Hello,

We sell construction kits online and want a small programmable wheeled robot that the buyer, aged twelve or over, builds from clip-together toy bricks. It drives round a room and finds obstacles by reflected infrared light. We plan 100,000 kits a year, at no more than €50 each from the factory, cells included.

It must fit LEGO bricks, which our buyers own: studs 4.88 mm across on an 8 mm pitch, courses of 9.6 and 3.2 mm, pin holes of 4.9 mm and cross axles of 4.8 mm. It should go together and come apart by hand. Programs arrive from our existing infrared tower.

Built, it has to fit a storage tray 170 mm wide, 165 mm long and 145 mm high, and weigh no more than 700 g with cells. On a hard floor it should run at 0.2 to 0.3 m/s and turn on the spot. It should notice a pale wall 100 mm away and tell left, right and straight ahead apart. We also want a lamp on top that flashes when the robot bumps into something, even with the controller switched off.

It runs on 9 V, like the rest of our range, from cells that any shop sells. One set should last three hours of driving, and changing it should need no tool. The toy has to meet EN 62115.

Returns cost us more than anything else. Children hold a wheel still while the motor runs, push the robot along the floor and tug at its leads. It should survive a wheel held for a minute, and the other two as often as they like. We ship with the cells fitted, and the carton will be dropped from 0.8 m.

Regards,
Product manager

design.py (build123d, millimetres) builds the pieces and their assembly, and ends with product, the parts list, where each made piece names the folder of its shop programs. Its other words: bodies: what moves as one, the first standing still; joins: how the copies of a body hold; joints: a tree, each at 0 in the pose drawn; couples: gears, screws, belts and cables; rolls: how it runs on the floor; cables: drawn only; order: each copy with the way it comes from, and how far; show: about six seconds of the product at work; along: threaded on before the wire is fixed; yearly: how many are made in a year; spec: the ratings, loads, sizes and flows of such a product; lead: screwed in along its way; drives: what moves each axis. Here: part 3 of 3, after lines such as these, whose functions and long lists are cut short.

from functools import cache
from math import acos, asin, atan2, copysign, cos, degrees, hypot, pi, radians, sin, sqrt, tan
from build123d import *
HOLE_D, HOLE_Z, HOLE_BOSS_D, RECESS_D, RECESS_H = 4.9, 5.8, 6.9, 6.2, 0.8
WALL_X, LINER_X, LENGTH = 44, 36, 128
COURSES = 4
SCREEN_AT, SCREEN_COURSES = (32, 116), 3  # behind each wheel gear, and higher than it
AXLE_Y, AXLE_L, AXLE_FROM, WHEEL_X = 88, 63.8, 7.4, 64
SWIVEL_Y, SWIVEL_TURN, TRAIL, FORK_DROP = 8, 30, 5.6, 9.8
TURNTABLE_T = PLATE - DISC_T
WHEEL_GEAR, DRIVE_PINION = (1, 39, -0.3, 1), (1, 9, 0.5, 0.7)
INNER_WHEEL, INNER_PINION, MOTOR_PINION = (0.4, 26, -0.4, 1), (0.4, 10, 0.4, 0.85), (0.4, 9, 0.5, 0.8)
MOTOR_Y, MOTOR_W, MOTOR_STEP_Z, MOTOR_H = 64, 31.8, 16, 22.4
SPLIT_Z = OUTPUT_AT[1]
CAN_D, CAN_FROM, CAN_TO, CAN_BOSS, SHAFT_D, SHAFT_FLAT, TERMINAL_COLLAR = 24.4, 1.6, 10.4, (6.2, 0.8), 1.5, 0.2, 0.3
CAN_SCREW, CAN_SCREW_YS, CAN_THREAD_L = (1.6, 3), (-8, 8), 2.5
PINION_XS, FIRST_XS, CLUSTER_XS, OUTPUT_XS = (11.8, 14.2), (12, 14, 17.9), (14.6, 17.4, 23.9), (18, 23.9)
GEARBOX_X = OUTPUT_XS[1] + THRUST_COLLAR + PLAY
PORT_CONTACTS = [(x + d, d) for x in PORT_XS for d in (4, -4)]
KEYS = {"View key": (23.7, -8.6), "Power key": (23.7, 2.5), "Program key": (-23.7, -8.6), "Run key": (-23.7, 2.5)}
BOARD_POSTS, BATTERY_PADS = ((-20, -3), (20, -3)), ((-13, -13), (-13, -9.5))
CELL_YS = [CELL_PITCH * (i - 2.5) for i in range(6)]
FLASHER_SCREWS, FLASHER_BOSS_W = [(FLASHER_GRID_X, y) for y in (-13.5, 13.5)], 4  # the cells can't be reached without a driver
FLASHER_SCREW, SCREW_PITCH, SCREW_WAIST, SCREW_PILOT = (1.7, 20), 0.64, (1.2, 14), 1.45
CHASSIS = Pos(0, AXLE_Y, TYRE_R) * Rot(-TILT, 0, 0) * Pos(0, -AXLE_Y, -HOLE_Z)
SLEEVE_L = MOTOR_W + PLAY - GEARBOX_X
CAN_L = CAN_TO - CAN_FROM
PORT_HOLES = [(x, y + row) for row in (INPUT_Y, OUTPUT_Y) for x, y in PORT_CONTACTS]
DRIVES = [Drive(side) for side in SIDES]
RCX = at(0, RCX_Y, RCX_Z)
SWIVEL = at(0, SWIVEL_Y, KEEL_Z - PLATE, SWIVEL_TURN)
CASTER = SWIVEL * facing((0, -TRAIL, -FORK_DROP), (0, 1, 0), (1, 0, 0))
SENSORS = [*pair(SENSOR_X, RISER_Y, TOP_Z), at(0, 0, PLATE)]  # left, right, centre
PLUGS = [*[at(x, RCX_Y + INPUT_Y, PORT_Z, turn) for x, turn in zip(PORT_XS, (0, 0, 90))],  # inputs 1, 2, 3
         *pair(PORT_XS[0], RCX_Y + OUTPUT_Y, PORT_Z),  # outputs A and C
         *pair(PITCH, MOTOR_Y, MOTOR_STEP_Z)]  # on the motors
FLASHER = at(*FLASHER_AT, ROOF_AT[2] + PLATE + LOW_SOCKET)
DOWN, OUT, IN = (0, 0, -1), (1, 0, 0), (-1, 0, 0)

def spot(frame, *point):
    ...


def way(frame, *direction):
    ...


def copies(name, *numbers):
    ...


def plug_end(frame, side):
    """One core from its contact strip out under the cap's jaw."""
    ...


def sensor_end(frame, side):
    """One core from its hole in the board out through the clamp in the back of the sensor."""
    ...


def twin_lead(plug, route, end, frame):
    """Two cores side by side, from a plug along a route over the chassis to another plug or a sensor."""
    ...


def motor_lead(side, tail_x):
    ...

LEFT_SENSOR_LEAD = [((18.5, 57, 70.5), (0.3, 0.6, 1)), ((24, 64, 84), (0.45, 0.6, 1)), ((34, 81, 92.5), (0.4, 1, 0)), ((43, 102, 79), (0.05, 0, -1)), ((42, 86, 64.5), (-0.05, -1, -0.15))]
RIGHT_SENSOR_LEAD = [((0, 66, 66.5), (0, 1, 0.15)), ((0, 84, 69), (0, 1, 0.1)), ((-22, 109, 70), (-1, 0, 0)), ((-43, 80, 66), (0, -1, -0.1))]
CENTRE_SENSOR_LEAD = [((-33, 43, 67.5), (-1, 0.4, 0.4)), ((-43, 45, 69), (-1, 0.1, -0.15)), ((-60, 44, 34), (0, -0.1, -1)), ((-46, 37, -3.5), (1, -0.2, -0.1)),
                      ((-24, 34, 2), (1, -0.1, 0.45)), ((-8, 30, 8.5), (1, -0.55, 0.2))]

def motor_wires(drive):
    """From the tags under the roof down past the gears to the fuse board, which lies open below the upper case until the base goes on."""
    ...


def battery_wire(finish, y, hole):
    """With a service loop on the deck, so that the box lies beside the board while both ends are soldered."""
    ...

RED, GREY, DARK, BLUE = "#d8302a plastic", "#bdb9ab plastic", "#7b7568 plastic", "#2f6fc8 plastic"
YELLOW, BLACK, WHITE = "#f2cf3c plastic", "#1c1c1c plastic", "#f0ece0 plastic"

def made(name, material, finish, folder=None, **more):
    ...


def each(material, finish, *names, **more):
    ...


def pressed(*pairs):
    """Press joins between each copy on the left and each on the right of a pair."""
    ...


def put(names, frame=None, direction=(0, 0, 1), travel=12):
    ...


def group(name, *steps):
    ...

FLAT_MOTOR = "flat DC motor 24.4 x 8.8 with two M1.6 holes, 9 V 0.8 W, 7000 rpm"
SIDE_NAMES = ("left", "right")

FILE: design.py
def side_joins(n):
    """Stud and axle joins on the left (1) or the right (2)."""
    one = lambda name, k=0: f"{name}-{n + 2 * k}"
    return pressed(
        (one("Wall beam"), [*copies("Cross plate", 1, 2), one("Hanger brick")]), *[(one("Wall beam", k + 1), one("Wall beam", k)) for k in range(COURSES - 1)],
        (one("Wall beam", COURSES - 1), [one("Upper beam"), "Brow plate-1", "Tail brick-1"]), (one("Upper beam", 2), one("Upper beam", 1)), (one("Riser beam"), one("Upper beam")),
        (one("Sensor base"), [one("Riser beam"), one("Upper beam", 2)]), (one("Bearer beam"), ["Cross plate-2", "Spacer plate-3", "Tie plate-1"]),
        (one("Screen brick"), ["Cross plate-2", one("Screen brick", 1)]), (one("Screen brick", 1), one("Screen brick", 2)),
        (one("Gear guard"), [one("Hanger brick"), one("Hanger brick", 1)]), (one("Motor base"), [one("Hanger brick", 1), "Belly plate-1"]),
        (one("Motor plate"), [one("Gearbox"), one("Spindle"), one("Spindle", 1)]),
        (one("Motor case"), ["Battery lid-1", f"Plug-{5 + n}"]), ("Battery lid-1", f"Plug cap-{5 + n}"),
        (one("Motor pinion"), one("Motor rotor")), (one("Drive pinion"), one("Output shaft")),
        (one("Axle"), [one("Black bush"), one("Grey bush"), one("Wheel gear"), one("Hub")]), (one("Tyre"), one("Hub")),
        (one("Corner brick"), ["Chin plate-1", one("Drum brick")]), (one("Wedge brick"), [one("Drum brick"), "Nose plate-1"]),
    ) + [[one("Fuse board"), one("Motor can"), "solder"], *[[f"Motor stud-{k}", other, "stake"] for k in (2 * n - 1, 2 * n) for other in (one("Motor case"), f"Solder tag-{k}")]] + [
        [one("Friction pin", k), other, "snap"] for k in range(4) for other in ((one("Upper beam"), one("Upper beam", 1)) if k < 2 else (one("Upper beam", 2), "Controller top-1"))]


def side_steps(n):
    """What is built at the bench for one side: the gear motor, the wall's first course with motor and axle, and the wheel."""
    one, frame, name = lambda name, k=0: f"{name}-{n + 2 * k}", DRIVES[n - 1].motor, SIDE_NAMES[n - 1]
    both = lambda name: copies(name, 2 * n - 1, 2 * n)
    out_of_mesh = [2.6 * v for v in way(CHASSIS, 0, AXLE_Y - MOTOR_Y, HOLE_Z - SPLIT_Z)]
    return [
        group(f"{name} output", put(one("Gearbox")), put(one("Output shaft"), frame, IN, 25), put(one("Drive pinion"), frame, OUT)),
        group(f"{name} gearbox", put([one("Motor can"), one("Motor rotor")]),
              *[put(names, frame, OUT, 20) for names in (one("Motor pinion"), one("Fuse board"), one("Motor plate"), both("Can screw"), [one("Spindle"), one("Spindle", 1)],
                                                         one("First cluster"), one("Cluster gear"), f"@{name} output")]),
        group(f"{name} motor", put(one("Motor case")), put(both("Solder tag"), frame, DOWN), put(both("Motor stud"), frame), put(f"@{name} gearbox", frame, DOWN, 25),
              put(one("Motor base"), frame, DOWN, 25), put(copies("Motor screw", 3 * n - 2, 3 * n - 1, 3 * n), frame, DOWN, 30), put(f"@plug {5 + n}", frame)),
        group(f"{name} drive", put(one("Gear guard")), put([one("Hanger brick"), one("Hanger brick", 1)], frame), put(f"@{name} motor", frame, travel=25), put(one("Wall beam"), frame),
              {"put": [one("Wheel gear")], "path": [out_of_mesh, [50 * v for v in way(CHASSIS, 0, 0, 1)]]}, put(one("Axle"), frame, OUT, 50),
              *[put(one(piece), frame, IN, 30) for piece in ("Grey bush", "Black bush", "Bearer beam")]),
        group(f"{name} wheel", put(one("Hub")), put(one("Tyre"), frame, OUT, 30)),
        group(f"{name} liner", put(one("Upper beam", 1)), put(one("Upper beam", 2), frame), put([one("Friction pin", 0), one("Friction pin", 1)], frame, OUT),
              put([one("Friction pin", 2), one("Friction pin", 3)], frame, IN), put(one("Upper beam"), frame, OUT)),
    ]


def side_joints(n):
    drive, name = DRIVES[n - 1], SIDE_NAMES[n - 1]
    middles = {"wheel": WALL_X, "output": GEARBOX_X + SLEEVE_L / 2, "cluster": CLUSTER_XS[1], "first cluster": FIRST_XS[1], "rotor": CAN_TO - 2}
    return [{"name": f"{name} {shaft}", "type": "hinge", "on": "chassis", "moves": f"{name} {shaft}", "at": spot(drive.on(shaft, x), 0, 0, 0), "axis": [1, 0, 0]} for shaft, x in middles.items()]


SHAFT_PIECES = {"wheel": ("Axle", "Black bush", "Grey bush", "Wheel gear", "Hub", "Tyre"), "output": ("Output shaft", "Drive pinion"), "cluster": ("Cluster gear",),
                "first cluster": ("First cluster",), "rotor": ("Motor rotor", "Motor pinion")}
MESHES = [("output", "wheel", WHEEL_GEAR, DRIVE_PINION, "Drive pinion", "Wheel gear"), ("cluster", "output", INNER_WHEEL, INNER_PINION, "Cluster gear", "Output shaft"),
          ("first cluster", "cluster", INNER_WHEEL, INNER_PINION, "First cluster", "Cluster gear"), ("rotor", "first cluster", INNER_WHEEL, MOTOR_PINION, "Motor pinion", "First cluster")]
PORT_NUMBERS = range(1, len(PORT_HOLES) + 1)

product = {
    "name": "Three-light radar rover",
    "yearly": 100000,
    "pieces": {
        **each("ABS", RED, "Wall beam", "Upper beam", "Riser beam"),
        **each("ABS", GREY, "Belly plate", "Cross plate", "Tie plate", "Brow plate", "Lintel plate", "Tail brick", "Hanger brick", "Screen brick", "Motor base", "Motor case"),
        **each("ABS", DARK, "Spacer plate", "Chin plate", "Nose brick", "Nose plate", "Drum brick", "Wedge brick", "Gear guard", "Sensor base", "Battery box"),
        **each("ABS", BLACK, "Keel brick", "Bearer beam", "Roof plate", "Plug", "Plug cap", "Battery lid", "Turntable base"),
        **each("ABS", BLUE, "Corner brick", "Sensor shell"),
        **each("ABS", WHITE, "Hub", "Caster fork"),
        **made("Controller top", "ABS", YELLOW),
        **made("Input plate", "ABS", GREY, "port_plate"), **made("Output plate", "ABS", BLACK, "port_plate"),
        **made("Black bush", "acetal (POM)", BLACK, "bush"), **made("Grey bush", "acetal (POM)", GREY, "bush"),
        **each("acetal (POM)", BLACK, "Axle", "Friction pin", "Turntable disc"),
        **each("acetal (POM)", WHITE, "Gearbox", "Cluster gear", "Motor pinion", "Caster hub"),
        **made("Wheel gear", "acetal (POM)", GREY),
        **each("PA6", GREY, "Drive pinion", "Output shaft", "First cluster", "Motor plate"),
        **each("rubber NR", "black rubber", "Tyre", "Caster tyre"),
        # The keys sink 1 of their 1.4 on their webs, and the trigger spring sways 0.75; neither is a joint
        **made("View key", "silicone", BLACK, "square_key"), **made("Power key", "silicone", RED, "key"),
        **made("Program key", "silicone", GREY, "square_key"), **made("Run key", "silicone", "#2f9a58 plastic", "key"),
        **made("Infrared window", "PC", "#140c0c plastic"),
        **each("PC", "clear", "Flasher cup", "Flasher cap"),
        **each("brass C260", "nickel", "Port stud", "Motor stud", "Kingpin", "Caster pin", set=True), **made("Plug stud", "brass C260", "nickel", "motor_stud", set=True),
        **made("Solder tag", "brass C260", "tin"), **made("Port spring", "spring steel", "nickel"),
        **each("stainless spring steel 301", "nickel", "Bridge contact", "End contact", flexible=True),
        **each("phosphor bronze", "nickel", "Cell strap", "Plug strip", flexible=True),
        **each("FR4", "green plastic", "Main board", "Sensor board", "Fuse board"), **made("Flasher board", "FR4", "#c8473c plastic"),
        **made("Trigger spring", "stainless steel 304", "nickel"),
        "Motor can": {"bought": FLAT_MOTOR, "material": "steel", "finish": "zinc steel", "grams": 14,
                      "threads": [{"male": False, "d": CAN_SCREW[0], "pitch": 0.35, "from": [y, 0, CAN_L], "to": [y, 0, CAN_L - CAN_THREAD_L]} for y in CAN_SCREW_YS]},
        "Motor rotor": {"bought": FLAT_MOTOR, "material": "steel", "finish": "copper", "grams": 7},
        "Spindle": {"bought": "ISO2338 1.5x14"}, "Can screw": {"bought": "ISO7045 M1.6x3"},
        "Trigger pin": {"bought": "tinned terminal pin 1.5 x 10", "material": "brass", "finish": "nickel", "grams": 0.15},
        "Motor screw": {"bought": "TAPPING 1.7x8"}, "Case screw": {"bought": "TAPPING 2.2x9.5"},
        "Flasher screw": {"bought": "captive thread-forming screw 1.7 x 20", "material": "steel", "finish": "nickel", "grams": 0.3,
                          "threads": [{"male": True, "d": FLASHER_SCREW[0], "pitch": -SCREW_PITCH, "from": [0, 0, -SCREW_WAIST[1]], "to": [0, 0, -FLASHER_SCREW[1]]}]},
        "Cell": {"bought": "CELL AA", "grams": 23},
        "Coin cell": {"bought": "lithium coin cell CR2032, 3 V", "material": "steel", "finish": "blackened steel", "grams": 3},
        "Display": {"bought": "LCD glass 33 x 13.4 with I2C driver, 5 V", "material": "glass", "finish": "#8a9180 plastic", "grams": 3},
        "Sensor lamp": {"bought": "LED 3", "finish": "#ff3a30 plastic"}, "Flasher lamp": {"bought": "LED 3", "finish": "#ff3a30 plastic"},
        "Phototransistor": {"bought": "phototransistor SFH309, 3 mm", "material": "plastic", "finish": "#20242c plastic", "grams": 0.1},
    },
    "bodies": {
        "chassis": [],
        **{f"{name} {shaft}": [f"{piece}-{n}" for piece in pieces] for n, name in enumerate(SIDE_NAMES, 1) for shaft, pieces in SHAFT_PIECES.items()},
        "caster": ["Turntable base-1", "Kingpin-1", "Caster fork-1", "Caster pin-1"],
        "caster wheel": ["Caster hub-1", "Caster tyre-1"],
    },
    "joins": [
        *side_joins(1), *side_joins(2),
        *pressed(
            ("Belly plate-1", copies("Keel brick", 1, 2)), ("Keel brick-1", ["Cross plate-1", "Turntable disc-1"]), ("Keel brick-2", ["Cross plate-2", "Spacer plate-3"]),
            ("Chin plate-1", ["Cross plate-1", "Sensor base-3"]), ("Spacer plate-1", ["Sensor shell-3", "Spacer plate-2"]), ("Nose brick-1", ["Spacer plate-2", "Nose plate-1"]),
            ("Lintel plate-1", ["Nose plate-1", "Brow plate-1"]),
            ("Caster fork-1", "Turntable base-1"), ("Caster tyre-1", "Caster hub-1"),
            ("Input plate-1", copies("Plug", 1, 2, 3)), ("Output plate-1", copies("Plug", 4, 5)),
            ("Battery box-1", [*copies("Bridge contact", *range(1, 6)), *copies("End contact", 1, 2)]),
            ("Roof plate-1", [*copies("Plug cap", 1, 2, 3), "Flasher cup-1"])),
        ["Kingpin-1", "Turntable base-1", "stake"], ["Caster pin-1", "Caster fork-1", "stake"],
        *[[f"Port stud-{k}", "Input plate-1" if k <= len(PORT_CONTACTS) else "Output plate-1", "stake"] for k in PORT_NUMBERS],
        *[[f"Plug stud-{k}", other, "stake"] for n in range(1, 8) for k in (2 * n - 1, 2 * n) for other in (f"Plug cap-{n}", f"Plug strip-{k}")],
        *[[f"Plug cap-{n}", f"Plug-{n}", "weld"] for n in range(1, 8)], *[["Controller top-1", plate, "weld"] for plate in ("Input plate-1", "Output plate-1")],
        ["Battery lid-1", "Battery box-1", "snap"],
        *[[f"Sensor base-{n}", f"Sensor shell-{n}", "glue"] for n in (1, 2, 3)],
        ["Main board-1", "Display-1", "solder"],
        *[[f"Sensor board-{n}", f"{part}-{n}", "solder"] for n in (1, 2, 3) for part in ("Sensor lamp", "Phototransistor")],
        *[["Flasher board-1", other, "solder"] for other in ("Flasher lamp-1", "Flasher lamp-2", "Trigger pin-1", "Trigger spring-1", "Cell strap-1")],
    ],
    "joints": [
        *side_joints(1), *side_joints(2),
        {"name": "caster swivel", "type": "hinge", "on": "chassis", "moves": "caster", "at": spot(SWIVEL, 0, 0, TURNTABLE_T), "axis": way(SWIVEL, 0, 0, 1)},
        {"name": "caster wheel", "type": "hinge", "on": "caster", "moves": "caster wheel", "at": spot(CASTER, 0, 0, 0), "axis": way(CASTER, 0, 0, 1)},
    ],
    "couples": [{"follows": f"{name} {follower}", "drive": f"{name} {driver}", "ratio": -wheel[1] / pinion[1], "between": [f"{small}-{n}", f"{large}-{n}"]}
                for n, name in enumerate(SIDE_NAMES, 1) for follower, driver, wheel, pinion, small, large in MESHES],
    # Each 25 ohm motor gives 7000 rpm free and 4.4 mN m stalled: through three stages at 90 per cent each, 360 rpm and 0.06 N m.
    # After the 39 to 9 stage, at 90 per cent, that is 498 deg/s and 0.234 N m.
    "drives": [{"joint": f"{name} wheel", "by": [f"Motor can-{n}", f"Motor rotor-{n}"], "rated": 0.078, "peak": 0.234, "speed": 498, "brake": False} for n, name in enumerate(SIDE_NAMES, 1)],
    "rolls": {"along": [0, -1, 0], "wheels": [["left wheel", "Tyre-1"], ["right wheel", "Tyre-2"], ["caster wheel", "Caster tyre-1"]]},
    # Rails: 9 V from six AA cells or the socket, each through a diode and a 1.5 A resettable fuse; 5 V, 700 mA from the main board's regulator; 6 V, 20 mA from the flasher's own two coin cells.
    # A 12 V suppressor on the 9 V rail takes what the motors generate when the rover is pushed.
    # Left and right motor, 0.36 A stalled: the two halves of the first bridge, each limited to 0.5 A and proof against a short, outputs A and C, a twin lead, the motor's studs and its 0.15 A thermistor.
    # Left, right and centre light sensor, 4 mA each: inputs 1, 2 and 3, a twin lead each, which carries power and reading in turn.
    # Stop: the Run key halts the program and the On-Off key puts processor, bridges, inputs and infrared receiver to sleep. There are no brakes, encoders or fans.
    "cables": [
        *twin_lead(PLUGS[0], LEFT_SENSOR_LEAD, sensor_end, SENSORS[0]),
        *twin_lead(PLUGS[1], RIGHT_SENSOR_LEAD, sensor_end, SENSORS[1]),
        *twin_lead(PLUGS[2], CENTRE_SENSOR_LEAD, sensor_end, SENSORS[2]),
        *twin_lead(PLUGS[3], motor_lead(1, 25), plug_end, PLUGS[5]),
        *twin_lead(PLUGS[4], motor_lead(-1, 16), plug_end, PLUGS[6]),
        *motor_wires(DRIVES[0]), *motor_wires(DRIVES[1]),
        battery_wire("red rubber", CELL_YS[0], BATTERY_PADS[0]), battery_wire("black rubber", CELL_YS[-1], BATTERY_PADS[1]),
    ],
    "order": [  # wires are soldered to tags and strips before these are staked, and to each board while it lies open; they have no steps
        *[group(f"plug {n}", put(f"Plug cap-{n}"), put(copies("Plug strip", 2 * n - 1, 2 * n), CHASSIS, DOWN), put(copies("Plug stud", 2 * n - 1, 2 * n), CHASSIS),
                put(f"Plug-{n}", CHASSIS, DOWN)) for n in range(1, 8)],
        *[step for n in (1, 2, 3) for step in (
            group(f"sensor board {n}", put(f"Sensor board-{n}"), put([f"Sensor lamp-{n}", f"Phototransistor-{n}"], CHASSIS)),
            group(f"sensor {n}", put(f"Sensor base-{n}"), put(f"@sensor board {n}", CHASSIS), put(f"Sensor shell-{n}", CHASSIS)))],
        *side_steps(1), *side_steps(2),
        group("main board", put("Main board-1"), put("Display-1", RCX)),
        group("controller top", put("Controller top-1"), put(["Input plate-1", "Output plate-1"], RCX), put(copies("Port stud", *PORT_NUMBERS), RCX), put(copies("Port spring", *PORT_NUMBERS), RCX, DOWN, 20),
              put("Infrared window-1", RCX, DOWN, 20), put([f"{key}-1" for key in KEYS], RCX, DOWN, 25), put("@main board", RCX, DOWN, 20)),
        group("battery box", put("Battery box-1"), put([*copies("Bridge contact", *range(1, 6)), *copies("End contact", 1, 2)], RCX, DOWN, 20)),
        group("controller", put("@controller top"), put("@battery box", RCX, DOWN), put(copies("Case screw", 1, 2, 3, 4), RCX, DOWN, 30),
              put(copies("Cell", *range(1, 7)), RCX, DOWN, 20), put("Battery lid-1", RCX, DOWN, 20), put("@left liner", RCX, OUT), put("@right liner", RCX, IN)),
        group("flasher board", put("Flasher board-1"), put([*copies("Flasher lamp", 1, 2), "Trigger pin-1"], FLASHER), put("Trigger spring-1", FLASHER), put("Cell strap-1", FLASHER, DOWN),
              *[put(f"Coin cell-{n}", FLASHER, (0, -1, 0), 30) for n in (2, 1)]),  # between the lamps' legs
        group("flasher", put("Flasher cup-1"), put("@flasher board", FLASHER, travel=20), put("Flasher cap-1", FLASHER, travel=20),
              *[{**put(f"Flasher screw-{n}", FLASHER, DOWN, 25), "lead": SCREW_PITCH, "at": spot(FLASHER, *place, 0)} for n, place in enumerate(FLASHER_SCREWS, 1)]),
        group("turntable", put("Turntable disc-1"), put("Turntable base-1", SWIVEL, DOWN), put("Kingpin-1", SWIVEL, travel=15)),
        group("caster wheel", put("Caster hub-1"), put("Caster tyre-1", CASTER)),
        group("fork", put("Caster fork-1"), put("@caster wheel", SWIVEL, DOWN, 15), put("Caster pin-1", CASTER, DOWN, 15)),

        put("Belly plate-1"),
        put(copies("Keel brick", 1, 2), CHASSIS), put([*copies("Cross plate", 1, 2), "Spacer plate-3"], CHASSIS),
        put("@left drive", CHASSIS, travel=45), put("@right drive", CHASSIS, travel=45), put("Tie plate-1", CHASSIS),
        *[put(copies("Screen brick", 2 * k + 1, 2 * k + 2), CHASSIS) for k in range(SCREEN_COURSES)],
        *[put(copies("Wall beam", 2 * k + 1, 2 * k + 2), CHASSIS) for k in range(1, COURSES)],
        *[put(names, CHASSIS, travel=40) for names in ("Chin plate-1", "@sensor 3", copies("Corner brick", 1, 2), copies("Drum brick", 1, 2), "Spacer plate-1", "Spacer plate-2",
                                                       "Nose brick-1", copies("Wedge brick", 1, 2), "Nose plate-1", "Lintel plate-1", "Brow plate-1", "Tail brick-1", "@controller")],
        *[put(names, CHASSIS) for names in (copies("Riser beam", 1, 2), "@sensor 1", "@sensor 2", *[f"@plug {n}" for n in range(1, 6)], "Roof plate-1", "@flasher")],
        put("@turntable", CHASSIS, DOWN), put("@fork", CHASSIS, DOWN),
        put("@left wheel", CHASSIS, OUT, 25), put("@right wheel", CHASSIS, IN, 25),
    ],
    "show": [
        {"light": True, "seconds": 0.5},
        {"move": {"caster swivel": 180 - SWIVEL_TURN}, "seconds": 0.7},
        {"move": {"roll": 220}, "seconds": 2, "steady": True},
        {"move": {"caster swivel": -SWIVEL_TURN}, "seconds": 0.6},
        {"move": {"roll": 60}, "seconds": 1.2},
        {"move": {"caster swivel": 180 - SWIVEL_TURN, "roll": 160}, "seconds": 1.2},
    ],
    "spec": {"grams": 630, "volts": 9, "size": [152, 146, 130]},
}
